**Background**

Builders of low-voltage switchboards need a main switch for boards fed by one transformer. The product is a fixed three-pole air circuit breaker for 1600 A. It stands on the board's rails, with its busbars behind it, and is worked from the front of a closed door or from a control room.

**Goals**

- Carry 1600 A at 690 V, 50/60 Hz, with at most 250 W of heat.
- Break, and close onto, 66 kA at 415 V and 50 kA at 690 V; carry 50 kA for 1 s.
- Close at full speed whatever the operator does, also without control supply, with no more than 200 N by hand.
- Be ready to close again within 10 s when supplied.
- Obey local commands and 220 V AC remote ones. Opening always wins, and one command closes once.
- Trip on overload, short circuit and earth fault without outside supply, then bar remote closing until reset at the front.
- Show at the front whether it is closed and whether it is ready.
- Work 10,000 times without fresh grease.

**Constraints**

- IEC 60947-2, 12 kV impulse; indoors, up to 40 °C; IP20 from the front; no hot gas toward the operator.
- At most 280 wide, 350 high and 330 mm deep over the terminals; at most 28 kg.
- Four M6 bolts at 237 x 100 mm, and an M6 earth lug.
- Busbars 50 mm wide, flat or on edge, with two M12 bolts 20 and 60 mm from the end; poles 70 mm apart, rows 100 mm apart.
- Door cut-out 200 x 290 mm.
- 4,000 a year.
- The maker is a switchgear firm with sheet-metal, machining, moulding, winding and assembly shops, and the trade's usual suppliers of castings, forgings, extrusions, springs, rubber, coatings and electronics.

The designer's answer:

## What a 66 kA fault does

At 66 kA the first peak is 2.2 x 66 = 145 kA. Three things follow.

- **Poles push sideways.** 0.87 x 2e-7 x 145,000² / 0.07 m = 52 N per mm of bar. I load each middle terminal with 5.2 kN, which is 100 mm of bar. The board's first busbar support must therefore stand within 200 mm of the body.
- **Contacts blow apart.** The force at one contact spot is about 1e-7 x i² x 3. One spot at 145 kA gives 6.3 kN; six spots at 24.2 kA give about 175 N each.
- **Closing must not stall.** The poles need stored energy well above what their springs take.

For 12 kV I want 14 mm of air at least.

## Four choices that set the layout

| Question | Taken | Alternative | Why it loses |
|---|---|---|---|
| Place of the mechanism | Ahead of the middle pole | Beside the poles | Body 211, frames 56 and feet 43 make 310 mm; 280 is allowed |
| Closing power | Charged spring | Solenoid straight onto the poles | 20 J in some 50 ms is 400 W, and nothing closes without supply |
| Main contact | Six sprung fingers a pole | One broad contact | 6.3 kN of blow-off on one spring |
| Opening | Toggle on a latch | Cam straight onto the pole shaft | The poles could open only when the cam turns on |

The trip unit then fits left of the mechanism, and the charging motor right of it.

## Contacts that hold themselves shut

Each pole has six copper fingers 6 x 14 mm and one arcing finger. A contact spring gives about 92 N at 17 mm from the pin, so a tip at 26 mm presses with 60 N. That is less than the 175 N of blow-off. The fingers therefore pivot near their middle: fault current throws their tails and braids forward, which presses the tips on. How far this covers the missing 115 N a finger must be worked out, then tested; if it falls short, the contact springs must be stronger.

The main tips open 21 mm. The arcing tips are 3.8 mm thick against 3, and sit further out, so they touch first and part last.

The full fingers give 504 mm², or 3.2 A/mm². Beside the spring's notch 374 mm² is left, or 4.3 A/mm² over a short neck.

Closed, the pole link's line passes only 4.7 mm from the pole shaft's axis. An estimated 5.9 kN in one link then turns the shaft with 28 N m.

## One spring, one turn of the cam shaft

The closing spring works from 1145 down to 670 N over 21.7 mm: 907 N x 21.7 mm = 19.7 J. Contact and opening springs take an estimated 6 J.

The cam shaft closes the poles in 113 degrees. A dwell on the drive cams holds them while the spring is charged over the next 227 degrees; the last 20 lie past the peak, against a latch. The handle moves four teeth of 10 degrees a stroke, so 227 / 40 means six strokes. Peak torque is about 8 N m, or 80 N at 100 mm.

The motor drives through a worm and two spur stages, 40 x 53/17 x 63/17 = 462 to 1. At 4600 rpm its wheel turns once in 6 s. It gives 0.045 x 462 x 0.45 = 9.4 N m.

Two half-shafts release the closing latch and the trip latch. An anti-pump pawl couples the closing button and coil to their half-shaft. It stays unhooked while the poles are closed or an opening command stands, and hooks in again only once the button is let go or the coil's 60 ms pulse ends.

## Keeping the arc in its pole

Two thermoset halves form three chambers with 13 mm partitions. The split lets the carriers' trunnions be laid into half bearings. It also opens a path between poles, so a tongue 7 mm deep and spigots round the tie screws between the chambers lap the joint.

Above each contact stand twelve steel plates at 4.5 mm pitch, the first of them the front runner. Gas leaves upward through a diffuser, a screen, wire cloth and a slotted lid.

Terminals stand 20 mm apart with a barrier between. Their four M6 screws form a 28.4 mm square, so a terminal turns for bars on edge. At 5.2 kN on a lever of 32.5 mm each of the two pulled screws sees 5200 x 32.5 / (2 x 28.4) = 3.0 kN, against 6 kN of preload.

## Pieces, materials and processes at 4,000 a year

| Family | Material | Process | What it asks of the shape |
|---|---|---|---|
| Body halves, carriers, links, lids | SMC | Compression moulding, brass inserts in the body | Draft, cored thick walls |
| Side plates, mechanism frames | Mild steel S235 | Laser and brake, zinc | One thickness, right-angle bends |
| Arc plates, 144,000 a year | Steel DC01 | Blanked from strip | Tabs staked to the cheeks |
| Conductors | Copper | Milled from bar | Blind threads |
| Terminals, 24,000 a year | Copper | Drop-forged, faces milled | 3 degrees of draft |
| Fingers, 84,000 a year | Copper | Blanked from strip | Flat outline; seat milled |
| Contact tips | AgNi, AgSnO2, tungsten-copper | Pressed and sintered | Plain blocks, brazed on |
| Drive and charging cams, ratchet, steel pawls, latches | 16MnCr5 | Cut or blanked, case-hardened, ground | Flat plates |
| Pins, shafts | 42CrMo4, C45, S355, 16MnCr5, free-cutting steel | Turned | Grooves for clips |
| Front and terminal covers, trip unit housing | PC V0 | Injection moulding | Draft, even walls |

The main bought parts are the motor, ball and needle bearings, braids, coil drivers, limit and auxiliary switches, lockout relay, terminal blocks and display.

## Building it with a live spring

1. Braze the tips, weld braids and fingers to the lower conductors, then pin the fingers into their sprung carriers.
2. Screw the conductors into the rear half, with the carriers in their half bearings, and bolt on the front half.
3. Add the current sensors and the pole shaft.
4. Compress the closing spring on its rod in a press; a screw and washer cage it. Build the mechanism round it, and set the releases on top.
5. Mount the mechanism from the front and pin its link to the pole shaft.
6. Add charging gear, switches, trip unit and wiring.
7. Fit side plates, arc chutes, terminals and covers, then test.

## Verdict on the brief

| Target | Verdict |
|---|---|
| 1600 A at 690 V, 250 W | To be tested, at 60 Hz too; estimate 220 W |
| Break and make 66 and 50 kA; 50 kA for 1 s | To be tested; AgSnO2 against AgNi must prove here that it does not weld |
| Closing without supply, 200 N | Met: about 80 N, six strokes |
| Ready in 10 s | Met: 6 s at rated motor speed |
| Local and 220 V commands; opening wins; one closing a command | Commands and opening: met; the shunt coil pulls 19 N at 70% of 220 V against 14 N at most, and an opening command unhooks the pawl. One closing: missed; a remote command that still stands when a trip is reset starts a fresh pulse. The relay's contact must move from the closing driver's supply to its coil lead |
| Self-powered protection | To be tested |
| Remote closing barred after a trip | Met, by a relay in the closing coil's supply; its reset needs 24 V from outside |
| Front indication | Closed: met, by a flag. Ready: missed; the second flag shows the charged spring, not whether closing is barred. Before release the front must also show when a trip bars remote closing and when a standing opening command bars every closing, also without supply. To be worked out: a flag moved by the trip shaft, whose actuator has only 22 - 14 = 8 N in hand at 145 kA, and a latching flag that the trip unit's store can throw together with the lockout relay |
| 10,000 operations | To be tested |
| IEC 60947-2, 12 kV, 40 °C | To be tested; 20 mm between terminals, about 19 to the side plates |
| IP20 | Met: the widest front opening, the handle's slot, is 10.8 mm |
| Gas away from the operator | To be tested: it leaves upward, but gaps of about 0.5 mm round the carriers lead to the mechanism |
| 280 x 350 x 330 mm | Met: 254 x 313 x 298 |
| 28 kg | Met: estimated 22 to 24 kg |
| Feet, earth lug, busbars | Met: feet at 237 x 100 mm, a 7 mm earth hole, poles 70 and rows 100 mm apart, bar holes at 20 and 60 mm; the bars' ends clear the terminals' screw heads by only 0.5 mm |
| Door 200 x 290 | Met: at most 193 x 282 up to 24 mm behind the face, where the terminal cover begins; the door sheet must stand ahead of that |
| 4,000 a year | Not shown: the processes suit it, but shop hours and cost are still to be worked out |

One weak spot I do not accept: there is no key lock, so the breaker can be closed while someone works on the board it feeds. The need to lock it open is missed. Before release this must change: a padlock must hold the red button pressed, which bars every closing, and must go on only with the poles open; it takes room on the front cover. To be worked out are the hasp at the button, and a feeler from it to the pole shaft that keeps the padlock off while the poles are closed, even if their contacts have welded. The model does not yet have this padlock, nor the added front indications and the moved relay contact that the table asks for.

I accept these weak spots:

- The green button still closes after a trip; only remote closing is barred.
- The motor has 17% of torque in hand at 220 V. Charging at 85% of that, as IEC 60947-2 asks, stays open until worked out from the motor's curve and tested.
- The limit switch must be set on each breaker.

design.py (build123d, millimetres) builds the pieces and their assembly, and ends with product, the parts list, where each made piece names the folder of its shop programs. Its other words: bodies: what moves as one, the first standing still; joins: how the copies of a body hold; joints: a tree, each at 0 in the pose drawn; stops: copies that meet at the end of a range; loops: pins that close a linkage; couples: gears, screws, belts and cables; followers: pushed along until they touch; springs: their two ends; cables: drawn only; order: each copy with the way it comes from, and how far; show: about six seconds of the product at work; stands: false if it is held, hung or bolted down; mounted: what a wall, door or bench holds; along: threaded on before the wire is fixed; pushed: stays until it is moved on; yearly: how many are made in a year; spec: the ratings, loads, sizes and flows of such a product; drives: what moves each axis; tools: tool points with their payload; harnesses: wires and cables with their ends, holds and runs, cut to length. Part 1 of 6:

FILE: design.py
"""Fixed three-pole air circuit breaker, 1600 A frame.

x runs to the right, y from the cover's face to the rear, z up from the feet. Every hinge lies along x, so the poles and
the mechanism are laid out in the side view: a point is (y, z), and a positive angle turns y toward z.
Drawn with the contacts open and the closing spring charged.
"""
from functools import cache
from math import acos, atan2, cos, degrees, pi, radians, sin, tan

from build123d import *


CUT, ADD = Mode.SUBTRACT, Mode.ADD
LEFT, RIGHT, FRONT, REAR, UP, DOWN = (-1, 0, 0), (1, 0, 0), (0, -1, 0), (0, 1, 0), (0, 0, 1), (0, 0, -1)
DRAFT = 0.6
SLOPE = tan(radians(DRAFT))
SIDES = (-1, 1)
O = Vector(0, 0)

# ---- Body
POLE_PITCH = 70
POLES, PARTITIONS = (-POLE_PITCH, 0, POLE_PITCH), (-POLE_PITCH / 2, POLE_PITCH / 2)
BODY_HALF, BODY_FOOT, BODY_TOP = 105.5, 5.5, 310
BODY_FRONT, JOINT, BACK = 90, 140, 186
CHAMBER_HALF, CHAMBER_FLOOR, CHAMBER_FRONT, CHAMBER_REAR = 28.5, 54, 95, 173
CELLAR = (9.5, 48)  # the rooms under the chambers, the middle one for the closing spring
CHUTE_FRONT, CHUTE_SEAT, LID_SEAT = 104, 214, 301
LID_HALF, LID_FRONT, LID_T, LID_PLAY = 28.9, 93.3, 10, 0.3
LINK_WINDOW = (-11.5, 11.5, 159, 185.5)  # in each pole's front wall
SEAL_GAP, LINTEL_END, LINTEL_TOP, THRESHOLD = 0.5, 120, 190, (116, 120)  # two ribs meet the carrier, and shut the window off from the arc
FRONT_POCKETS, REAR_POCKETS = ((7, 22), [(244, 260), (276, 287)]), ((6, 23), [(146, 164), (230, 262), (268, 287)])  # core the thick walls
LID_SCREWS = [(x + s * 16, y) for x in POLES for s in SIDES for y in (98, 179.5)]
TIE_SCREWS = [(x, z) for z in (22, 146, 290) for x in PARTITIONS]
TIE_SEAT, TIE_INSERT, TIE_HOLE = 175, 102, 5.3
TONGUE_FOOT, TONGUE_L, TONGUE_T, LIP_T = 31, 7, 2.4, 2
SPIGOT_D, SPIGOT_L = 9.2, 11  # round the tie screws that pass between the chambers
SIDE_SCREWS = {6: [(118, 28), (158, 28)], 5: [(97, 282), (179.5, 282)]}  # by thread
FRAME_SCREWS = [(s * 50, z) for s in SIDES for z in (60, 124)]
COVER_SCREWS = [(s * 100, z) for s in SIDES for z in (28, 262)]
GEAR_PLATE_SCREWS = [(60, 14), (79, 14)]
SHELF_SCREWS = [(-16, 238), (33, 238)]
SWITCH_SCREWS = [(56, 226), (84, 226)]
RELAY_X, RELAY_Z, RELAY_W, RELAY_H, RELAY_FRONT = -43, 230, 14, 30, 62  # the lockout relay
RELAY_SCREWS = [(RELAY_X, RELAY_Z + s * 20) for s in SIDES]
RAIL_SCREWS = [(-70, 268), (0, 268), (70, 268)]
SENSOR_COVER_SCREWS = [(x, z) for z in (48, 135) for x in POLES]
LEAD_DUCT = (-94, 94, 15, 44.5)  # for the sensors' leads
LEAD_HOLE, LEAD_HOLE_D, LEAD_SLOT, LEAD_PLATE_T = (-84, 37), 13, 3.8, 3  # they come forward here
INSERTS = {3: (5, 7), 4: (6.5, 9), 5: (8, 12), 6: (9, 11)}  # thread: outside, length
PILOT = 3.6  # for the thread-forming screws 4.2
CLINCH_NUTS = {3: (4.2, 6.3, 1.5), 4: (5.4, 7.9, 2)}  # thread: hole, outside, height
CLINCH_HOLE, BOND_HOLE = CLINCH_NUTS[3][0], CLINCH_NUTS[4][0]
DOWEL_SEAT = 3.97  # for the dowels 4 m6
STUD_TIGHT = 0.04  # of a stud in its reamed hole

# ---- Side plates
PLATE_T, PLATE_FRONT, PLATE_KNEE, PLATE_WAIST, PLATE_TOP = 2.5, 43, 82, 130, 307.5
PLATE_RELIEF, RELIEF_TOP = 178, 235  # the rear edge keeps 20 from the live terminals
FOOT_HALF, FOOT_REAR, FOOT_HEEL = 127, 202, 30
FOOT_HOLE, FOOT_HOLE_X, FOOT_HOLE_Y, EARTH_HOLE_Y = 7, 118.5, (62, 162), 137  # for M6
STRAP_Z, STRAP_W, STRAP_T, STRAP_X, STRAP_Y = 104, 12, 2, 48, 76.5  # the earth straps and their two screws

# ---- Current path
BAR, UPPER_Z, LOWER_Z = 40, 190, 90
BAR_PLAY, COLLAR_END, BAR_RIBS = 0.15, BACK + 3, (-16, 0, 16)
BAR_END = COLLAR_END + 0.5
UPPER_FACE, LOWER_FACE, FOOT_T = 163, 148, 10
UPPER_FOOT, LOWER_FOOT = 16, 14
UPPER_SCREWS, LOWER_SCREWS = [(-12, 28), (12, 28)], [(-12, -27), (12, -27)]
RUNNER_SCREWS = [(-5.5, 23), (5.5, 23)]
ADAPTER_SCREWS = [(a * 14.2, b * 14.2) for a in SIDES for b in SIDES]  # a square, so that an adapter can be turned upright
ADAPTER_THREAD, ADAPTER_WASHER, UPPER_GRIP = 16.5, 1.5, 6.5  # the screws take 7 N m: 6 kN, and 76 MPa under each washer
PAD_W, PAD_T, PAD_L, ADAPTER_BASE, FORGE_DRAFT = 50, 16, 88, 10, 3  # the busbar's lap of 80 ends short of the screw heads
PAD_HOLE, PAD_HOLES = 13.5, (20, 60)  # bar end 50 to DIN 43673: two M12 in line, from the pad's end
BARRIER_T, BARRIER_L, BARRIER_Z = 3, 103, (36, 240)
BARRIER_TAB, BARRIER_TAB_L, BARRIER_SLOT = 16, 9.5, 3.3
BARRIER_HOOKS, BARRIER_DROP = (56, 122), 5  # two tabs hook down behind the sensor cover; the third, in the base, keeps them down
TIP_T, ARCING_TIP_T, FIXED_TIP_H, MOVING_TIP_H, FIXED_ARCING_W = 3, 3.8, 10, 8, 14
PIVOT, PIVOT_D, CARRIER_SWING = Vector(JOINT, 100), 12, 16
PIN_D, POLE_PIN_D, FINGER_PIN_D = 6, 8, 8  # of the toggle; of the pole links; of the fingers
# The fingers pivot at their middle: a fault current throws their tails and braids forward, and so presses the contacts shut.
LUG, FINGER_PIN = Vector(-26.5, 77.5), Vector(10, 58)  # on the closed carrier, from its pivot
CARRIER_IN, CARRIER_HALF, CARRIER_FRONT, CARRIER_FLOOR, TRUNNION_END = 22.3, 27.8, -19, -14, 31.7
CARRIER_HUB, CARRIER_REAR, CARRIER_TOP, CARRIER_SILL = 9, 19, 88.5, 28
CHIN_R, CHIN_END = 34, 153  # top and chin are arcs about the pivot
CARRIER_ROOF, ROOF_EDGE, SHIELD_EDGE, SHIELD_T = 80, 1.5, 4.7, 0.5
STOP_PAD, STOP_PAD_X, STOP_PAD_W = (58, 80), 20, 12  # from and to, along the open carrier; from its middle
FINGER_T, FINGER_PITCH, FINGER_HALF, FINGER_REST = 6, 6.3, 7, -6
MAIN_AT, ARCING_AT, SPRING_AT, FINGER_TAIL = 26, 40, 17, -26  # along a finger, from its pin
HEEL, HEEL_R, SPRING_SEAT = Vector(-7, -11), 3, -2
FINGER_HUB, HORN = 10.5, Vector(-10, 54)
FINGER_X = [k * FINGER_PITCH for k in range(-3, 4)]
MAIN_X = [x for x in FINGER_X if x]
BRAID_D, BRAID_BOW, BRAID_FOOT, BRAID_FOOT_T = 5.8, 12.5, (LOWER_Z - 22, LOWER_Z - 6), 15
BRAID_LAYERS = (-1.5, -0.5, 0.5, 1.5)  # four round braids to a finger

# ---- Arc chutes
SPLITTERS, SPLITTER_T, SPLITTER_PITCH = 12, 2, 4.5
SPLITTER_Y = [107.5 + k * SPLITTER_PITCH for k in range(SPLITTERS)]  # the first is the front runner
SPLITTER_HALF, SPLITTER_H, SPLITTER_FOOT = 24.5, 66, 2
SPLITTER_V, FRONT_HORN = [(0, 34, 2), (5, 18, 8), (14, SPLITTER_FOOT, 2)], [(6, -16, 4), (14, SPLITTER_FOOT, 2)]
REAR_RUNNER = [(20, 13.2, 2), (20, 38, 6), (10, 92, 5)]
TAB_Z, TAB_W, TAB_L, TAB_SPREAD = (20, 54), 8, 3, 0.5
CHEEK_T, CHEEK_H, CHEEK_END = 2, 76, 172.5
DIFFUSER_T, SCREEN_T, FILTER_T = 3, 2, 6
VENT_COLUMNS, VENT_ROWS, VENT_PITCH, VENT_D, SCREEN_SLOT = 5, 7, 9, 7, 5
LID_SLOTS, LID_SLOT = [(k * VENT_PITCH, y) for k in range(-2, 3) for y in (122.5, 154.5)], (5, 28)

# ---- Current sensors
SENSOR_SEAT, SENSOR_DEPTH, SENSOR_FILL, SENSOR_WALL = 163, 20.5, 20.2, 1.2
SENSOR_HALF, SENSOR_TOP, SENSOR_WINDOW = 31.5, 38.5, 42  # CT window, 2 over its bar: a fault's force stays off the case
SENSOR_BACK = SENSOR_SEAT + SENSOR_DEPTH
SENSOR_COVER, SENSOR_COVER_GRIP = (-103.3, 103.3, 11.4, 141.6), 2.5
SENSOR_LEADS = 16  # from the pole's middle
FORMER_IN, FORMER_OUT, FORMER_T, WINDING_BUILD = 24, 28.2, 5, 1
CORE_AT, CORE_T, CORE_IN, CORE_LEG, CORE_PINS = 9.2, 3, 23, 6, 27.5
CORE_YOKE, CORE_YOKE_W = 29.8, 3.5  # the yoke saturates early: at the rated current the three give 1.8 W at most
SUPPLY_L, SUPPLY_BUILD, SUPPLY_WALL, SUPPLY_FLANGE = 40, 2.2, 1.1, 3.5


def polar(r, angle):
    return Vector(r * cos(radians(angle)), r * sin(radians(angle)))


def heading(v):
    return degrees(atan2(v.Y, v.X))


def turned(v, angle):
    return Vector(v).rotate(Axis.Z, angle)


def knee(a, ra, b, rb, side):
    """Where a link of length ra from a meets one of length rb from b; side 1 is left of the way from a to b."""
    d = (b - a).length
    return a + polar(ra, heading(b - a) + side * degrees(acos((ra * ra + d * d - rb * rb) / (2 * ra * d))))


def centres(module, teeth):
    return module * sum(teeth) / 2


def ramp(t, start, end):
    """A cam's law from 0 to 1: even speed, gathered over the share start and lost over the share end."""
    t, top = min(max(t, 0), 1), 1 / (1 - (start + end) / 2)
    return top * t * t / (2 * start) if t < start else 1 - top * (1 - t) ** 2 / (2 * end) if t > 1 - end else top * (t - start / 2)


# ---- Pole shaft
SHAFT, SHAFT_D, JOURNAL_D, SHAFT_HALF = Vector(72, 160), 16, 15, 84
PEDESTAL_X, PEDESTAL_W, PEDESTAL_L, CAP_H, CAP_CROWN = 50, 13, 42, 12, 17
CAP_SCREWS = [(s * PEDESTAL_X, SHAFT.Y + k * 14) for s in SIDES for k in SIDES]
# Closed, crank and link stand 6 degrees of the shaft short of dead centre: a fault's force turns the shaft on an arm of only 4.7.
CRANK_R, CRANK_T, CRANK_GAP, POLE_LINK, DRIVE_R, DRIVE_OPEN = 22, 4, 4.2, 23.3, 26, 206
POLE_LINK_R, POLE_LINK_T = 7, 8
LUG_OPEN = PIVOT + turned(LUG, CARRIER_SWING)
CRANK_PIN = knee(SHAFT, CRANK_R, LUG_OPEN, POLE_LINK, 1)
SHAFT_SWING = heading(CRANK_PIN - SHAFT) - heading(knee(SHAFT, CRANK_R, PIVOT + LUG, POLE_LINK, 1) - SHAFT)
DRIVE_PIN = SHAFT + polar(DRIVE_R, DRIVE_OPEN)
EYE_R, DRIVE_EYE_R, BUFFER_R = 7.5, 7.5, 8
BUFFER = CRANK_PIN + polar(EYE_R + BUFFER_R, heading(CRANK_PIN - SHAFT) + 90)
SHAFT_STOP = DRIVE_OPEN - heading(knee(SHAFT, DRIVE_R, BUFFER, DRIVE_EYE_R + BUFFER_R, 1) - SHAFT)  # the cranks' other eyes meet the buffer, short of dead centre
ANCHOR = Vector(78, 84)

# ---- Mechanism
FRAME_X, FRAME_T, FRAME_TOP = 25, 3, 200
FRAME_OUT = FRAME_X + FRAME_T
FRAME_FRONT = [(9, FRAME_TOP, 4), (1, 180, 6), (1, 163, 2), (11.5, 163, 1.5), (11.5, 100, 3), (6, 94, 3), (6, 13, 4)]  # set back behind the buttons
FRAME_TAIL, FRAME_FEET, FRAME_FOOT_X = (153, 13, 42), [(51, 70), (98, 132)], 58  # the tail reaches under the middle pole
CAM_T, LEVER_T, JOURNAL_L = 4.8, 5, 6.2  # the cams are ground flat from plate 5
OUTER_X = 30.2  # ratchet, stop cam and closing latch lie outside the frames
CAM, HEX, OVER_HEX, SLEEVE_D = Vector(42, 104), 12, 14, 18
BEARING_BORE, BEARING_D, BEARING_W, BEARING_FLANGE, BEARING_LAND = 17, 30, 7, (32.5, 1.5), 21  # F6903
BEARING_X, BEARING_SEAT, BEARING_JOURNAL = FRAME_OUT + BEARING_FLANGE[1] - BEARING_W, 29.99, 17.005  # M7 in the frames, which are masked there; k5
NEEDLE_D, NEEDLE_W, RACE_D, LINK_BORE = 10, 6, 5.99, 6.03  # HK0606 in every roller, on a ground pin
DRIVE_CAM_X, CHARGING_CAM_X = 7.5, 15
FIXTURE_HOLES = [polar(18, 210), polar(18, 310)]  # these cams are screwed down by them while their tracks are milled
END_SPACER, END_FLOAT = BEARING_X - CHARGING_CAM_X - CAM_T, 0.2
CLOSING_TURN, PAST_PEAK = 113, 20  # the cam shaft's turn while closing; how far past the peak it is latched
CAM_BASE, CAM_DWELL, KNEE_ROLLER, CAM_PLAY = 12.5, 32, 7, 0.05
MAIN_LINK, LATCH_LINK = 30, 32
LATCH_PIN = Vector(32, 150)
KNEE = knee(CAM, CAM_BASE + KNEE_ROLLER, DRIVE_PIN, MAIN_LINK, -1)
KNEE_CLOSED = knee(CAM, CAM_DWELL + KNEE_ROLLER, SHAFT + polar(DRIVE_R, DRIVE_OPEN - SHAFT_SWING), MAIN_LINK, -1)
LATCH_EYE = knee(KNEE, LATCH_LINK, KNEE_CLOSED, LATCH_LINK, 1)
KNEE_TRIPPED = knee(CAM, CAM_DWELL + KNEE_ROLLER, DRIVE_PIN, MAIN_LINK, -1)
TRIP_SWING = heading(knee(LATCH_PIN, (LATCH_EYE - LATCH_PIN).length, KNEE_TRIPPED, LATCH_LINK, -1) - LATCH_PIN) - heading(LATCH_EYE - LATCH_PIN)
RESET, TAKE_UP = 2.5, 14  # degrees that the idle trip latch stands back from its half-shaft; of the cam shaft, to take them up
RESTING_EYE = LATCH_PIN + turned(LATCH_EYE - LATCH_PIN, -RESET)
RESTING_KNEE = knee(RESTING_EYE, LATCH_LINK, DRIVE_PIN, MAIN_LINK, -1)
LATCH_HUB, LATCH_END, STOP_ROD_D, STOP_SPIGOT = 8, 6.2, 6, 5
LATCH_FLANK = heading(RESTING_EYE - LATCH_PIN) - degrees(acos((LATCH_HUB - LATCH_END) / (LATCH_EYE - LATCH_PIN).length))
STOP_ROD = LATCH_PIN + turned((LATCH_HUB + STOP_ROD_D / 2, 14.5), LATCH_FLANK)  # the back stop of both latches
CLOSING_RANGE = (-3, 9)
TRIP_SHAFT, CLOSING_SHAFT, HALF_SHAFT_D, NECK_R = Vector(10, 172), Vector(19, 188), 9.9, 3.5
TRIP_JOURNAL = 4.94  # thin, so that the latch's load gives little friction
PADDLE_T, PADDLE_Y = 2, TRIP_SHAFT.X + NECK_R
PADDLE_SCREWS, PADDLE_SEATS, NECKS = {-1: (-13, -20), 1: (-4, 4)}, {-1: (-24, -9), 1: (-8, 11.4)}, {-1: (4, FRAME_X - 0.1), 1: (-24, -9)}  # on the trip shaft and on the closing shaft
CLOSING_PADDLE, PADDLE_WALL, PADDLE_HUB = (11.6, 24.5), 3, 15
PUMP_PIVOT, PUMP_HOOK, PUMP_TAIL, PUMP_X, PUMP_T, PUMP_PIN = Vector(26.5, 165), Vector(-0.6, -5.2), polar(22, 18), 4.2, 3, 5  # the anti-pump pawl
LEVER_FOOT, PUMP_BITE, PUMP_GAP = 163.5, 1.6, 0.4
READY_PEG, READY_PEG_D = Vector(0.5, 15.5), 3  # on the pawl
READY_X, READY_T, READY_RAMP, READY_FLAT = 8.4, 2, 53, 2.7  # the ready cam, on a flat of the trip shaft
READY_CLIP = READY_X + READY_T + 0.1
LATCH_NOTCHES = {-1: (-3, 3), 1: (-39, -OUTER_X + 0.6)}  # in the trip shaft and in the closing shaft
NOTCH_R = 0.5  # against cracks in the quench
BITE = 14  # degrees that a half-shaft's flat stands aslant its latch; it lets go after half of them
LAND_PLAY, LAND_SPAN = 0.25, 5  # a latch's tip from the half-shaft's middle; degrees of its ground land
STOP_TOOTH, STOP_TOOTH_R, STOP_PUSH = polar(24, 55), 5, 112
ROCKER, ROCKER_X, ROCKER_T, ROLLER_ARM, SPRING_ARM, ROCKER_ROLLER = Vector(42, 63), 20.4, 4, 26, 36, 8
STUD_SEAT, STUD_SINK = 10, 0.7  # the rollers' studs are riveted in, countersunk on both faces
ROLLER_CHARGED, ROLLER_SLACK = 40, 24  # from the cam shaft
ROLLER = knee(CAM, ROLLER_CHARGED, ROCKER, ROLLER_ARM, -1)
ROCKER_SWING = (heading(ROLLER - ROCKER) - heading(knee(CAM, ROLLER_SLACK, ROCKER, ROLLER_ARM, -1) - ROCKER)) % 360
SPRING_PIN, TRUNNION = ROCKER + polar(SPRING_ARM, 280), Vector(140, 27)
ROD_WAY = (TRUNNION - SPRING_PIN).normalized()
ROD_HEAD, ROD_BORE, ROD_L, TRUNNION_FLAT, SEAT_T = 9, 10, 119, 5, 3
CAGE_THREAD, CAGE_WASHER_T = 12, 1.2  # a screw and washer in the rod's end cage the spring, 0.5 beyond its stroke
CAGE_TRAVEL = ROD_L - TRUNNION_FLAT - (TRUNNION - SPRING_PIN).length
SPACERS = [Vector(14, 50), Vector(76, 54)]
TEETH, RATCHET_TIP, RATCHET_ROOT, HANDLE_SWING = 36, 25, 22.5, 50  # four teeth a stroke, six strokes; fine teeth keep the fall back after a closing short
DRIVE_NOSE, HOLDING_NOSE, PAWL_REACH, PAWL_R = 125, 250, 33, 34
DRIVE_PAWL, HOLDING_PAWL = (CAM + polar(PAWL_R, nose - PAWL_REACH) for nose in (DRIVE_NOSE, HOLDING_NOSE))
DRIVE_PAWL_HOOK, HOLDING_PAWL_HOOK = Vector(11, 1), Vector(-6, -9)
DRIVE_PAWL_LIFT, HOLDING_PAWL_LIFT = -7.8, -7  # as they lie on the ratchet
PAWL_BORE, DRIVE_SPIGOT, HOLDING_X, HOLDING_T = 8, 6, 30, 3
ARM_X, ARM_T = 35.3, 4
STOP_R, STOP_WAY = 31, 45
HANDLE_STOP = CAM + polar(STOP_R, STOP_WAY)
STOP_GAP = degrees(acos(7.5 / STOP_R) - acos(15 / STOP_R))  # from the stop pin to the middle of an ear that touches it
HANDLE_EAR, RESTING_EAR = polar(STOP_R, STOP_WAY - STOP_GAP - HANDLE_SWING), polar(STOP_R, STOP_WAY + STOP_GAP)
HANDLE_PEG = Vector(62, 44)
GRIP_SCREWS = [Vector(-26, 36), Vector(-33, 98)]
TRIP_PADDLE_PEG, CLOSING_PADDLE_PEG, PADDLE_SPRING_X = Vector(37, 180), Vector(37, 195.5), {-1: -21, 1: 5}
RESET_PEG, RESET_SPRING_X, CLOSING_HOOK, FLAG_HOOK = polar(17, 88), -14, polar(19, 84), polar(24, 30)
PROP, PROP_WAY, PROP_X = 24, 239, -34.7
FLAG, FLAG_X, FLAG_T, FLAG_R = Vector(29, 120.5), 22.1, 2.8, 26
FLAG_PIN = SHAFT + polar(19, heading(FLAG - SHAFT) + SHAFT_SWING / 2)
FLAG_WALL, FLAG_SPAN, FLAG_LOBE = 1.8, (145, 192), 15.5
LATCH_SPAN = 24  # from hook to peg, for every latch spring
DRIVE_HOOK, HOLDING_HOOK = DRIVE_PAWL + turned(DRIVE_PAWL_HOOK, DRIVE_PAWL_LIFT), HOLDING_PAWL + turned(HOLDING_PAWL_HOOK, HOLDING_PAWL_LIFT)
ARM_PEG, HOLDING_PEG = DRIVE_HOOK + polar(LATCH_SPAN, 82) - CAM, HOLDING_HOOK + polar(LATCH_SPAN, 320)
CLOSING_PEG, FLAG_PEG = LATCH_PIN + CLOSING_HOOK + polar(LATCH_SPAN, 0), FLAG + FLAG_HOOK + polar(34, 104)

# ---- Releases, switch and terminals
SHELF_T, SHELF_HALF, SHELF_FRONT, SHELF_NOTCH = 2, 39, 24, (-26, 46)  # the reset lever swings in the notch
COIL_Z, STROKE, PLUNGER_D, BOBBIN_TUBE, BOBBIN_FLANGE = 218, 10, 9.9, 6.2, 11.7
WINDING_R, RELEASE_CHEEK, ACTUATOR_CHEEK, CHEEK_TAPER, WRAP_T = 9.5, 2, 1.2, 0.15, 0.3  # the 220 V windings keep 3.5 of air and 4 of creepage from the steel
LEAD_EAR, RELEASE_LEADS, ACTUATOR_LEADS = 13.6, 4.2, 2.7  # a hole in each bobbin's ear grips the leads
YOKE_L, YOKE_W, YOKE_T = 32, 24, 2
CORE_SPIGOT, CORE_RIVET, CORE_FACE = 7, (8.2, 0.5), 9
YOKE_DROP = COIL_Z - FRAME_TOP - SHELF_T
ACTUATOR, SHUNT, CLOSER = (-24.5, 18), (0, 18), (25, 22)  # x, and y of the yoke's front
YOKE_SCREWS = [(-7, 16), (7, 16)]
RESET_PIVOT, RESET_PIN, RESET_TOE = Vector(55, 196), Vector(66, COIL_Z), polar(12, 256)
RESET_FINGER = knee(SHAFT, 26, RESET_PIVOT + RESET_TOE, 7, -1)
SWITCH_PLUNGER, SWITCH_FOOT, SWITCH_LIFT = (POLE_PITCH + CRANK_GAP + CRANK_T / 2, CRANK_PIN.X), 194, 3  # pressed only while the poles stand open
SWITCH_HALF, SWITCH_FRONT, SWITCH_H, SWITCH_PITCH = 22, 40, 24, 7
RAIL_Z, RAIL_T, RAIL_HALF, RAIL_FRONT = 280, 1.5, 84.5, 28.5
TERMINAL_Y, TERMINAL_PITCH, TERMINAL_POLES, TERMINAL_EAR = 56, 5.08, 10, 13.5
TERMINAL_X = (-55, 0, 55)
DRIVER_W, DRIVER_T, DRIVER_H, DRIVER_Y = 22, 11, 28.5, 80  # one behind each release
FRAME_BOND, PLATE_BOND, SHELF_BOND, RAIL_BOND, LUG_T = Vector(76, 191), Vector(38.5, 146), (12.5, 236.5), (44, 268), 0.8  # the earth wire's screws
HOOD_SCREWS, HOOD_OUTLET, HOOD_OUTLET_Y = [(-60, 32.5), (60, 32.5)], (48, 10), 79

# ---- Charging gear. The motor's round end shows through the handle's slot
MOTOR_X, MOTOR_Z, MOTOR_D, MOTOR_L, MOTOR_FACE = 58, 59, 32, 42, 50
MOTOR_SHAFT, MOTOR_PILOT, MOTOR_HOLES = 4, 12, [(0, -10), (0, 10)]
WORM_MODULE, WORM_D, WORM_L, WORM_TEETH, WORM_WHEEL_W, WORM_HUB, WORM_SEAT = 0.8, 10, 16, 40, 6, 7, 10
WORM_LEAD, WORM_HELIX, WORM_BORE = pi * WORM_MODULE, degrees(atan2(WORM_MODULE, WORM_D)), MOTOR_SHAFT + 0.03
MODULE, PINION_TEETH, MIDDLE_TEETH, WHEEL_TEETH, PRESSURE_ANGLE, BACKLASH = 1, 17, 53, 63, 20, 0.08  # 462 to 1 with the worm
WORM_SHAFT = Vector(71, MOTOR_Z - WORM_D / 2 - centres(WORM_MODULE, [WORM_TEETH]))
GEAR_AXLE = knee(CAM, centres(MODULE, [WHEEL_TEETH, PINION_TEETH]), WORM_SHAFT, centres(MODULE, [MIDDLE_TEETH, PINION_TEETH]), -1)
BRACKET_X, BRACKET_T, GEAR_PLATE_X, GEAR_PLATE_T = 44, 2, 89, 3  # their inner faces
GEAR_PLATE_RIM = [(84, 90, 6), (52, 122, 15), (40, 162, 5), (8, 162, 5), (5.5, 126, 6), (5.5, 100, 20), (20, 46, 20)]
PILLARS, MOTOR_TIE = [Vector(47, 23), Vector(80.5, 70.5)], Vector(27, 155)
HUB_R, WHEEL_X, WHEEL_W, MIDDLE_X, MIDDLE_SEAT = 14, 77, 6, 83.8, 14
BUSH_L, BUSH_WALL, AXLE_THREAD, WHEEL_JOURNAL, PINION_JOURNAL = 4, 1, 6.5, 9.95, 5.95
GEAR_END, PINION_X = GEAR_PLATE_X - BUSH_WALL - 0.2, WHEEL_X - 0.3
GUARD_X, GUARD_T, GUARD_GAP, GUARD_REAR, GUARD_TOP = 74.4, 1.8, 0.8, 87, 76.6
WORM_GUARD = WORM_MODULE * (WORM_TEETH + 2) / 2 + GUARD_GAP + GUARD_T
LIMIT_X, LIMIT_TRACK, LIMIT_WAY, LIMIT_CAM_R, LIMIT_LIFT = 59, (51, 56), 135, 28, 2.6
LIMIT_POSTS, LIMIT_PLATE_T, LIMIT_SLOT = [Vector(12, 124.5), Vector(14, 154)], 3, 1.5
MOTOR_PAWL_X = LIMIT_TRACK[1] + 0.1
HUB_X, HUB_NOTCH, NOTCH_L = MOTOR_PAWL_X + BUSH_WALL, 10.5, 9.5
NOTCH_WAY, LOST_MOTION = heading(GEAR_AXLE - CAM), 8  # the wheel has run out so many degrees behind its pawl
PAWL_PIVOT, PAWL_EYE, MOTOR_PAWL_LIFT = polar(21, 47), Vector(19.5, 2), 0.4  # from the shaft, with the pawl's nose on the first axis
MOTOR_PAWL, MOTOR_PEG = (CAM + turned(p, NOTCH_WAY + LOST_MOTION) for p in (PAWL_PIVOT, PAWL_EYE + polar(LATCH_SPAN, 249)))
MOTOR_HOOK = CAM + turned(PAWL_EYE, NOTCH_WAY + LOST_MOTION)

# ---- Covers
NOSE_HALF, NOSE_DEPTH, COVER_TOP, WALL = 96, 65, 287, 2.5
COVER_DRAFT, CORE_DRAFT, NOSE_BEVEL = 1, 1.2, 1.7
SKIRT_HALF, WING_HALF, WING_FOOT = 105, 108, 185.5
COVER_VENTS, COVER_VENT_W, COVER_VENT_PITCH, COVER_VENT_Y = 21, 3, 5.7, 74
CENTRE_HALF, CENTRE_RISE, CENTRE_FOOT, CENTRE_BLEND = 34.7, 4.5, 17.5, 4
BROW, BROW_RISE = (215.5, 227, 243.5), 1.5
COVE_Z, COVE_DEPTH, COVE_R = 219.5, 1.1, 12
SLOT_W, SEAM_X = 10.6, -89
GRIP_W, GRIP_WALL = SLOT_W - 2 * (ARM_X - CENTRE_HALF), 2.5
GRIP_FOOT, GRIP_TOP = 80.7, 214.5
GRIP_SCREW_L = 6
BUTTON_X, BUTTON_Z, BUTTON_D, BUTTON_TRAVEL = 17.7, 150.5, 17.7, 7
WINDOW_Z, WINDOW_H = 120.4, 9.4
RECESS_HALF, RECESS_DEPTH, BUTTON_RECESS, LABEL_RECESS = 30.7, 1.5, (106, 162), (41, 80.5)
RECESS_FLOOR = RECESS_DEPTH - CENTRE_RISE
WELL_FLOOR, WELL_END, BUTTON_STEM = 9.3, 10.8, 5
HOOD_HALF, HOOD_FRONT, HOOD_FOOT, HOOD_TOP, HOOD_WALL = 88, 24, COVER_TOP + 0.9, 303, 2

# ---- Trip unit; places on its face are from its middle line and from the feet
UNIT_X, UNIT_HALF, UNIT_FOOT, UNIT_TOP = -67, 23, 30, 212.5
DISPLAY_Z, DISPLAY_W, DISPLAY_H = 166.8, 31.5, 51
KEY, KEY_PITCH = 8.4, 11.7
KEYS = [(k * KEY_PITCH, z) for z in (80.5, 67.5) for k in (-1.5, -0.5, 0.5, 1.5)]
RESET_KEY = (1.5 * KEY_PITCH, 125)
LAMPS = [(x, 125.5) for x in (-19.7, -6.6, 6.5)] + [(k * 9.85, z) for z in (113.3, 105) for k in range(-2, 3)]
LAMP_W, LAMP_H = 3, 1.7
PORTS, PORT_SIZE = [(-14, 53.3), (14, 53.3)], (15.8, 8.2)
TACT_H, TACT_GAP = 2.5, 0.2  # the switches under the keys
FACIA_FRONT, FACIA_BACK, BOARD_Y, BOARD_T, CASE_BACK = 0.3, 4.2, 11, 1.6, 32
MODULE_W, MODULE_H, MODULE_Y = 38, 62, (2, 6.5)  # the display with its frame
BOARD_SCREWS = [(s * 17, z) for z in (38, 94, 205) for s in SIDES]
SOCKET_Z, HEADER_Z = (49.5, 55.5, 61.5, 178, 191, 184.5), DISPLAY_Z - 27.5  # for the three sensors, the supply, the actuator and the lockout relay; for the display
UNIT_SCREWS = [(UNIT_X, 20), (UNIT_X, 222)]
STANDOFF_L, STANDOFF_STUD = BODY_FRONT - LEAD_PLATE_T - CASE_BACK, 7.5


# ======== Shared features
def outline(*corners):
    """A face through corners (x, y); a corner (x, y, r) is rounded."""
    corners = [(c.X, c.Y) if isinstance(c, Vector) else c for c in corners]
    if sum(a[0] * b[1] - a[1] * b[0] for a, b in zip(corners, corners[1:] + corners[:1])) < 0:
        corners.reverse()
    with BuildSketch() as sketch:
        Polygon(*[c[:2] for c in corners], align=None)
        for x, y, r in (c for c in corners if len(c) == 3 and c[2]):
            fillet(sketch.vertices().sort_by_distance((x, y, 0))[0], r)
    return sketch.face()


def oblong(x0, x1, y0, y1, r=0):
    return outline((x0, y0, r), (x1, y0, r), (x1, y1, r), (x0, y1, r))


def patches(places, w, h, r=0):
    return [oblong(x - w / 2, x + w / 2, z - h / 2, z + h / 2, r) for x, z in places]


def symmetric(*corners):
    """An outline from its right half."""
    return outline(*corners, *[(-c[0], *c[1:]) for c in reversed(corners) if c[0]])


def disc(at, d):
    return Pos(Vector(at)) * Face(Wire.make_circle(d / 2))


def rounded(v, r):
    return v.X, v.Y, r


def arm(a, ra, b, rb, mode=ADD):
    """In a sketch: two circles and the straight flanks between them."""
    a, b = Vector(a), Vector(b)
    way, spread = heading(b - a), degrees(acos((ra - rb) / (b - a).length))
    p, q, r, s = a + polar(ra, way + spread), a + polar(ra, way - spread), b + polar(rb, way - spread), b + polar(rb, way + spread)
    rim = [Edge.make_three_point_arc(p, a - polar(ra, way), q), Edge.make_line(q, r), Edge.make_three_point_arc(r, b + polar(rb, way), s), Edge.make_line(s, p)]
    add(Face(Wire(rim)), mode=mode)


def holes(d, *places):
    """In a sketch: round holes."""
    with Locations(*places):
        Circle(d / 2, mode=CUT)


def hexagon():
    """A sliding fit on the cam shaft."""
    return outline(*[rounded(polar((HEX / 2 + 0.07) / cos(radians(30)), 60 * k), 0.5) for k in range(6)])


def prism(plane, faces, depth, draft=0, mode=ADD):
    """In a part: extrudes faces from a plane; with draft they narrow on the way."""
    faces = [plane * f for f in (faces if isinstance(faces, list) else faces.faces())]
    way = plane.z_dir * (1 if depth > 0 else -1)
    return extrude([f if f.normal_at().dot(way) > 0 else -f for f in faces], abs(depth), taper=draft, mode=mode)


def along_x(faces, x0, x1, draft=0, mode=ADD):
    """Faces in (y, z)."""
    return prism(Plane.YZ.offset(x0), faces, x1 - x0, draft, mode)


def along_y(faces, y0, y1, draft=0, mode=ADD):
    """Faces in (x, z)."""
    return prism(Plane.XZ.offset(-y0), faces, y0 - y1, draft, mode)


def along_z(faces, z0, z1, draft=0, mode=ADD):
    """Faces in (x, y)."""
    return prism(Plane.XY.offset(z0), faces, z1 - z0, draft, mode)


def hollow(room, floor, r):
    """In a part: cuts a room, rounded where its walls meet the floor; floor is the way to it."""
    add(room.fillet(r, room.edges().group_by(Axis(O, floor))[-1]), mode=CUT)


def blend_roots(part, axis, level, r):
    """In a part: rounds the roots of all that stands on the face at this level."""
    faces = part.faces().filter_by(axis).filter_by_position(axis, level - 0.01, level + 0.01)
    fillet([edge for face in faces for wire in face.inner_wires() for edge in wire.edges()], r)


def countersunk(d, depth, places):
    """In a part: holes for ISO 10642 screws; each place has its z out of the face."""
    with Locations(*places):
        CounterSinkHole(d / 2 + 0.25, 1.12 * d, depth, 90)


def spun(*corners, mode=ADD):
    """In a part: revolves the half section (radius, z) about z."""
    return revolve(Plane.XZ * outline(*corners), Axis.Z, mode=mode)


def stepped(start, *steps, bore=0, edge=0.4):
    """In a part: a turned bar along z from start, in steps (diameter, end), with both ends chamfered."""
    ends = [start] + [z for _, z in steps]
    rim = [(d / 2, z) for (d, _), a, b in zip(steps, ends, ends[1:]) for z in (a, b)]
    (r0, z0), (r1, z1) = rim[0], rim[-1]
    return spun((bore / 2, z0), (r0 - edge, z0), (r0, z0 + edge), *rim[1:-1], (r1, z1 - edge), (r1 - edge, z1), (bore / 2, z1))


def bent(t, *corners, r=None):
    """The section of a bent sheet: its middle line runs through the corners, each a right angle with the inside radius r."""
    r, points = t if r is None else r, [Vector(c) for c in corners]
    lefts = [turned((b - a).normalized(), 90) * (t / 2) for a, b in zip(points, points[1:])]
    faces = [[rounded(points[0] + lefts[0] * s, 0), *[rounded(p + (a + b) * s, r if a.cross(b).Z * s > 0 else r + t) for p, a, b in zip(points[1:], lefts, lefts[1:])], rounded(points[-1] + lefts[-1] * s, 0)] for s in SIDES]
    return outline(*faces[0], *reversed(faces[1]))


def cam_flank(centre, turns, roller):
    """Arcs along the flank that a roller touches; centre(turn) is the roller's place from the cam's axis."""
    track = lambda turn: turned(centre(turn), -turn)
    points = [track(t) + turned((track(t + 0.01) - track(t - 0.01)).normalized(), -90) * roller for t in turns]
    return [Edge.make_three_point_arc(*points[k:k + 3]) for k in range(0, len(points) - 2, 2)]


# ======== Standard parts
CLIPS = {2.3: (6, 0.6), 4: (9, 0.7), 6: (12, 0.7), 8: (16, 1), 9: (18.5, 1.1)}  # DIN 6799: groove: outside, thickness
PITCH = {3: 0.5, 4: 0.7, 5: 0.8, 6: 1}


def key_socket(across, top, depth):
    with BuildSketch() as socket:
        RegularPolygon(across / 2, 6, major_radius=False)
    along_z(socket.sketch, top, top - depth, mode=CUT)


def cross_recess(d, top):
    with Locations((0, 0, top)):
        Box(d, d / 5, 0.8 * d, mode=CUT)
        Box(d / 5, d, 0.8 * d, mode=CUT)


@cache
def make_cap_screw(d, length):
    head, key = {3: (5.5, 2.5), 4: (7, 3), 5: (8.5, 4), 6: (10, 5)}[d]  # ISO 4762
    with BuildPart() as screw:
        stepped(-length, (d, 0), (head, d), edge=d / 10)
        key_socket(key, d, 0.55 * d)
    return screw.part


@cache
def make_button_screw(d, length):
    head, high, key = {4: (7.6, 2.2, 2.5), 5: (9.5, 2.75, 3), 6: (10.5, 3.3, 4)}[d]  # ISO 7380
    with BuildPart() as screw:
        spun((0, -length), (0.4 * d, -length), (d / 2, 0.1 * d - length), (d / 2, 0), (head / 2, 0), (head / 2, 0.15 * high), (0.38 * head, 0.75 * high, 0.4 * head), (0.2 * head, high), (0, high))
        key_socket(key, high, 0.6 * high)
    return screw.part


def make_hexagon_screw(d, length, across, high):
    with BuildPart() as screw:  # ISO 4017
        with BuildSketch():
            RegularPolygon(across / 2, 6, major_radius=False)
        extrude(amount=high)
        stepped(-length, (d, high), edge=d / 10)
    return screw.part


@cache
def make_countersunk_screw(d, length):
    with BuildPart() as screw:  # ISO 10642
        spun((0, -length), (0.4 * d, -length), (d / 2, 0.1 * d - length), (d / 2, -0.62 * d), (1.12 * d, 0), (0, 0))
        key_socket({3: 2, 4: 2.5, 5: 3}[d], 0, 0.44 * d)
    return screw.part


@cache
def make_pan_screw(d, length):
    head, high = {3: (5.6, 2.4), 4: (8, 3.1)}[d]  # ISO 7045
    with BuildPart() as screw:
        spun((0, -length), (0.4 * d, -length), (d / 2, 0.1 * d - length), (d / 2, 0), (head / 2, 0), (head / 2, high, 0.55 * high), (0, high))
        cross_recess(d, high)
    return screw.part


@cache
def make_tapping_screw(d, length):
    with BuildPart() as screw:
        spun((0, -length), (0.1 * d, -length), (d / 2, 0.8 * d - length), (d / 2, 0), (0.95 * d, 0), (0.95 * d, 0.83 * d, 0.35 * d), (0, 0.83 * d))
        cross_recess(d, 0.83 * d)
    return screw.part


def make_lock_nut():
    with BuildPart() as nut:  # ISO 10511 M3
        with BuildSketch():
            RegularPolygon(5.5 / 2, 6, major_radius=False)
            holes(3, O)
        extrude(amount=2.4)
        spun((1.5, 2.4), (2.6, 2.4), (2.6, 4, 0.4), (1.5, 4))
    return nut.part


@cache
def make_clinch_nut(d=3):
    hole, outside, high = CLINCH_NUTS[d]
    with BuildPart() as nut:  # its body stands on z = 0
        spun((d / 2, -0.9), (hole / 2, -0.9), (hole / 2, 0), (outside / 2, 0), (outside / 2, high), (d / 2, high))
    return nut.part


@cache
def make_ring(bore, outside, length):
    """Washers, and coil springs at their fitted length."""
    with BuildPart() as ring:
        with BuildSketch():
            Circle(outside / 2)
            holes(bore, O)
        extrude(amount=length)
    return ring.part


@cache
def make_insert(d):
    outside, length = INSERTS[d]
    with BuildPart() as insert:
        spun((0, -length), (outside / 2, -length), (outside / 2, 0), (d / 2, 0), (d / 2, 1 - length), (0, 1 - length))
    return insert.part


@cache
def make_clip(groove):
    outside, thick = CLIPS[groove]
    with BuildPart() as clip:
        with BuildSketch():
            Circle(outside / 2)
            holes(groove, O)
            add(oblong(0, outside, -0.42 * groove, 0.42 * groove), mode=CUT)
        extrude(amount=thick)
    return clip.part


@cache
def make_dowel(d, length):
    with BuildPart() as dowel:
        stepped(0, (d, length), edge=d / 10)
    return dowel.part


@cache
def make_knurled_pin(d, length):
    with BuildPart() as pin:  # its straight knurl bites into a moulded hole
        stepped(0, (d - 0.03, length - 4.5), (d + 0.15, length), edge=d / 10)
    return pin.part


def make_spring_peg(length):
    with BuildPart() as peg:  # DIN 1469, with a neck for the spring's eye
        stepped(0, (3, length - 2.6), (1.8, length - 1.4), (3, length), edge=0.3)
    return peg.part


@cache
def make_flanged_bush(d):
    """Its flange lies on z = 0, its body below."""
    with BuildPart() as bush:
        along_z(disc(O, d + 2 * BUSH_WALL) - disc(O, d), 0, BUSH_WALL - BUSH_L)
        lead = bush.edges().group_by(Axis.Z)[0].sort_by(SortBy.RADIUS)[-1]
        chamfer(lead, 0.5 * tan(radians(30)), 0.5, reference=bush.faces().sort_by(Axis.Z)[0])
        along_z(disc(O, {6: 12, 10: 18}[d]) - disc(O, d), 0, BUSH_WALL)
        bore, rim = bush.edges().group_by(Axis.Z)[-1].sort_by(SortBy.RADIUS)
        chamfer(bore, 0.3)
        fillet(rim, 0.2)
    return bush.part


def make_bearing_outer():
    """Outer ring, balls and shields; its flange lies at the far end."""
    flange, thick = BEARING_FLANGE
    with BuildPart() as ring:
        stepped(0, (BEARING_D, BEARING_W - thick), (flange, BEARING_W), bore=BEARING_LAND + 0.06, edge=0.3)
        for face, floor in ((0, 0.3), (BEARING_W, BEARING_W - 0.3)):
            along_z(disc(O, BEARING_D - 2), face, floor, mode=CUT)
    return ring.part


def make_slotted_pin(d, length):
    with BuildPart() as pin:  # ISO 8752, as it sits in its hole
        along_z(disc(O, d), 0, -length)
        chamfer(pin.edges().filter_by(GeomType.CIRCLE), 0.2 * d, 0.1 * d)
        along_z(disc(O, 0.6 * d) + oblong(-0.06 * d, 0.06 * d, -d, 0), 0, -length, mode=CUT)
    return pin.part


# ======== Body
def pole_oblongs(x0, x1, z0, z1, r=2):
    return [oblong(x + x0, x + x1, z0, z1, r) for x in POLES]


def pockets(across, rows):
    """Two to a row in each pole, either side of a rib."""
    return [face for s in SIDES for row in rows for face in pole_oblongs(*[s * x for x in across], *row)]


def body_block(y0, y1):
    """One half of the body before it is cored: the lids' seats, the trunnions' half bearings and the side inserts' seats."""
    along_y(symmetric((BODY_HALF, BODY_FOOT), (BODY_HALF, BODY_TOP, 3)), y0, y1)
    along_x(outline((JOINT, BODY_FOOT), (y1, BODY_FOOT), (y1, BODY_FOOT + abs(y1 - JOINT) * SLOPE)), -BODY_HALF, BODY_HALF, mode=CUT)
    along_z(pole_oblongs(-LID_HALF - LID_PLAY, LID_HALF + LID_PLAY, LID_FRONT - LID_PLAY, BACK + 5), BODY_TOP, LID_SEAT, 2, CUT)
    for x in POLES:
        along_x(disc(PIVOT, PIVOT_D), x - TRUNNION_END - 0.3, x + TRUNNION_END + 0.3, mode=CUT)
    mine = lambda y: (y - JOINT) * (y1 - JOINT) > 0
    for s in SIDES:
        for d, places in SIDE_SCREWS.items():
            along_x([disc(p, INSERTS[d][0]) for p in places if mine(p[0])], s * BODY_HALF, s * (BODY_HALF - INSERTS[d][1]), mode=CUT)
    along_z([disc(p, INSERTS[4][0]) for p in LID_SCREWS if mine(p[1])], LID_SEAT, LID_SEAT - INSERTS[4][1], mode=CUT)


def chambers(floor, top):
    """The three pole chambers at the joint, each with two ledges for its chute."""
    ledge = [(CHAMBER_HALF, CHUTE_SEAT - 5), (SPLITTER_HALF, CHUTE_SEAT - 5), (SPLITTER_HALF, CHUTE_SEAT - 0.4), (CHAMBER_HALF, CHUTE_SEAT - 0.4)]
    return [Pos(x, 0) * symmetric((CHAMBER_HALF, floor, 3), *ledge, (CHAMBER_HALF, top)) for x in POLES]


def cellars():
    """The rooms under the chambers: the closing spring's in the middle; the outer ones have a rib for the inserts."""
    low, high, near, far = *CELLAR, POLE_PITCH - CHAMBER_HALF, POLE_PITCH + CHAMBER_HALF
    outer = [(near, low, 2), (far, low, 2), (far, 21), (far - 6.5, 21), (far - 6.5, 35), (far, 35), (far, high, 2), (near, high, 2)]
    return [oblong(-29.5, 29.5, low, high, 1.5), *[outline(*[(s * c[0], *c[1:]) for c in outer]) for s in SIDES]]


def seal_ribs():
    """The lintel over the carrier's top and the threshold before its chin, in the side view."""
    (low, high), rise = THRESHOLD, 0.5
    lintel = outline((BODY_FRONT, LINK_WINDOW[2]), (LINTEL_END, LINK_WINDOW[2]), (LINTEL_END, LINTEL_TOP, 1), (BODY_FRONT, LINTEL_TOP + rise))
    threshold = outline((BODY_FRONT, low - rise), (LINTEL_END, low), (LINTEL_END, high), (BODY_FRONT, high + rise))
    return [(rib - disc(PIVOT, 2 * (r + SEAL_GAP))).face() for rib, r in ((lintel, CARRIER_TOP), (threshold, CHIN_R))]


def front_rooms():
    with BuildPart() as rooms:
        along_y(chambers(CHAMBER_FLOOR, BODY_TOP + 5) + cellars()[1:], JOINT, CHAMBER_FRONT, DRAFT)
        along_y(cellars()[0], JOINT, BODY_FRONT, DRAFT)
        along_x(seal_ribs(), -BODY_HALF, BODY_HALF, mode=CUT)
        along_y(pole_oblongs(*LINK_WINDOW), LINTEL_END, BODY_FRONT, DRAFT)
        along_y(disc(LEAD_HOLE, LEAD_HOLE_D), CHAMBER_FRONT, BODY_FRONT, 1)
        along_x(outline((CHAMBER_FRONT, 198), (CHUTE_FRONT, 207), (CHUTE_FRONT, BODY_TOP + 9), (CHAMBER_FRONT, BODY_TOP + 9)), -BODY_HALF, BODY_HALF, mode=CUT)
        bosses = [disc(p, 16) for p in FRAME_SCREWS] + [disc(UNIT_SCREWS[0], 12)] + [oblong(x - 5, x + 5, 0, z + 5, 4) for x, z in GEAR_PLATE_SCREWS]
        along_y(bosses, CHAMBER_FRONT, CHAMBER_FRONT + 10, 2, CUT)
        along_y([oblong(x - 10 * x / abs(x), x, z - 7.5, z + 7.5) for x, z in FRAME_SCREWS], CHAMBER_FRONT, CHAMBER_FRONT + 10, 2, CUT)
    return rooms.part

def tongues(play):
    """Ribs on the partitions and lips on the outer walls lap the joint: they keep the arc's gas in its pole, and 14 of creepage to the side plates."""
    ribs = [(x - TONGUE_T / 2, x + TONGUE_T / 2, TONGUE_FOOT, BODY_TOP) for x in PARTITIONS]
    lips = [(x, x + LIP_T, CELLAR[1], LID_SEAT - 3) for x in (-BODY_HALF, BODY_HALF - LIP_T)]
    return [oblong(left - play, right + play, low - play, high + play) for left, right, low, high in ribs + lips]


def spigots(play):
    """They carry the lap round the tie screws: 14 of creepage from each chamber to the screw."""
    return [disc(p, SPIGOT_D + 2 * play) for p in TIE_SCREWS if p[1] > CHAMBER_FLOOR]


def bar_windows(z):
    half = BAR / 2 + BAR_PLAY
    return pole_oblongs(-half, half, z - half, z + half, 0.4)


def barrier_slots(heights):
    """At their narrow ends."""
    return patches([(x, z) for x in PARTITIONS for z in heights], BARRIER_SLOT, BARRIER_TAB + 0.4, 0.4)


def make_front_frame():
    with BuildPart() as frame:
        body_block(JOINT, BODY_FRONT)
        add(front_rooms(), mode=CUT)
        along_y(tongues(0), JOINT, JOINT + TONGUE_L, 1)
        along_y(spigots(0), JOINT, JOINT + SPIGOT_L, DRAFT)
        along_y([disc(p, TIE_HOLE) for p in TIE_SCREWS], TIE_INSERT, JOINT + SPIGOT_L, -DRAFT, CUT)
        along_y(pockets(*FRONT_POCKETS), BODY_FRONT, BODY_FRONT + 9, 2, CUT)
        along_y(pole_oblongs(-8, 8, LINK_WINDOW[3] - 10, LINK_WINDOW[3] + 2.8), BODY_FRONT, BODY_FRONT + 4.5, 38, CUT)  # a chamfer over each window, for its pole link
        for s in SIDES:  # pedestals of the pole shaft
            x0, x1 = s * PEDESTAL_X - PEDESTAL_W / 2, s * PEDESTAL_X + PEDESTAL_W / 2
            along_y(patches([(s * PEDESTAL_X, SHAFT.Y)], PEDESTAL_W, PEDESTAL_L, 3), BODY_FRONT, SHAFT.X, DRAFT)
            along_x(disc(SHAFT, JOURNAL_D), x0, x1, mode=CUT)
        along_y(disc(UNIT_SCREWS[1], 13), BODY_FRONT, BODY_FRONT - LEAD_PLATE_T, 2)  # as high as the lead plate under the other standoff
        for d, places, y, way in front_inserts():
            along_y([disc(p, INSERTS[d][0]) for p in places], y, y + way * INSERTS[d][1], mode=CUT)
        along_y([disc(p, PILOT) for p in GEAR_PLATE_SCREWS + SHELF_SCREWS + SWITCH_SCREWS + RAIL_SCREWS + RELAY_SCREWS], BODY_FRONT, BODY_FRONT + 12, mode=CUT)
        along_y([disc(p, 10) for p in (SHELF_BOND, RAIL_BOND)], BODY_FRONT, BODY_FRONT + 3, 2, CUT)  # room for the nuts of two earth screws
    return frame.part


def front_inserts():
    """Thread, places (x, z), y of the mouth and way into the frame."""
    return [(6, FRAME_SCREWS, BODY_FRONT, 1), (5, CAP_SCREWS, SHAFT.X, 1), (5, TIE_SCREWS, TIE_INSERT, -1), (4, UNIT_SCREWS[:1], BODY_FRONT, 1),
            (4, UNIT_SCREWS[1:], BODY_FRONT - LEAD_PLATE_T, 1), (3, COVER_SCREWS, BODY_FRONT, 1)]


def rear_rooms():
    seat, top = LOWER_FACE + FOOT_T, LOWER_Z + SENSOR_TOP + 5
    with BuildPart() as rooms:
        along_y(chambers(CHAMBER_FLOOR, BODY_TOP + 5), JOINT, CHAMBER_REAR, DRAFT)
        along_x(outline((seat, CELLAR[1]), (seat, top), (CHAMBER_REAR, top + 1), (CHAMBER_REAR, CELLAR[1])), -BODY_HALF, BODY_HALF, mode=CUT)
        along_y(cellars(), JOINT, TIE_SEAT - 5, DRAFT)
        along_y(disc((0, TRUNNION.Y), 19), TIE_SEAT - 5, TIE_SEAT - 2.5, 2)  # room for the spring rod's screw
        along_y(disc(LEAD_HOLE, LEAD_HOLE_D), TIE_SEAT - 5, TIE_SEAT, 1)
        for z, front, wall, rear in ((LOWER_Z, LOWER_FACE + 4, seat, SENSOR_SEAT), (UPPER_Z, UPPER_FACE + 1, CHAMBER_REAR, COLLAR_END)):
            ribs = patches([(x, z + k) for x in POLES for k in BAR_RIBS], 2 * CHAMBER_HALF + 2, 5)  # they hold the bar against a fault's sideways pull
            along_y(ribs, wall, front, 1, CUT)
            along_y(bar_windows(z), rear, front, -DRAFT)
    return rooms.part
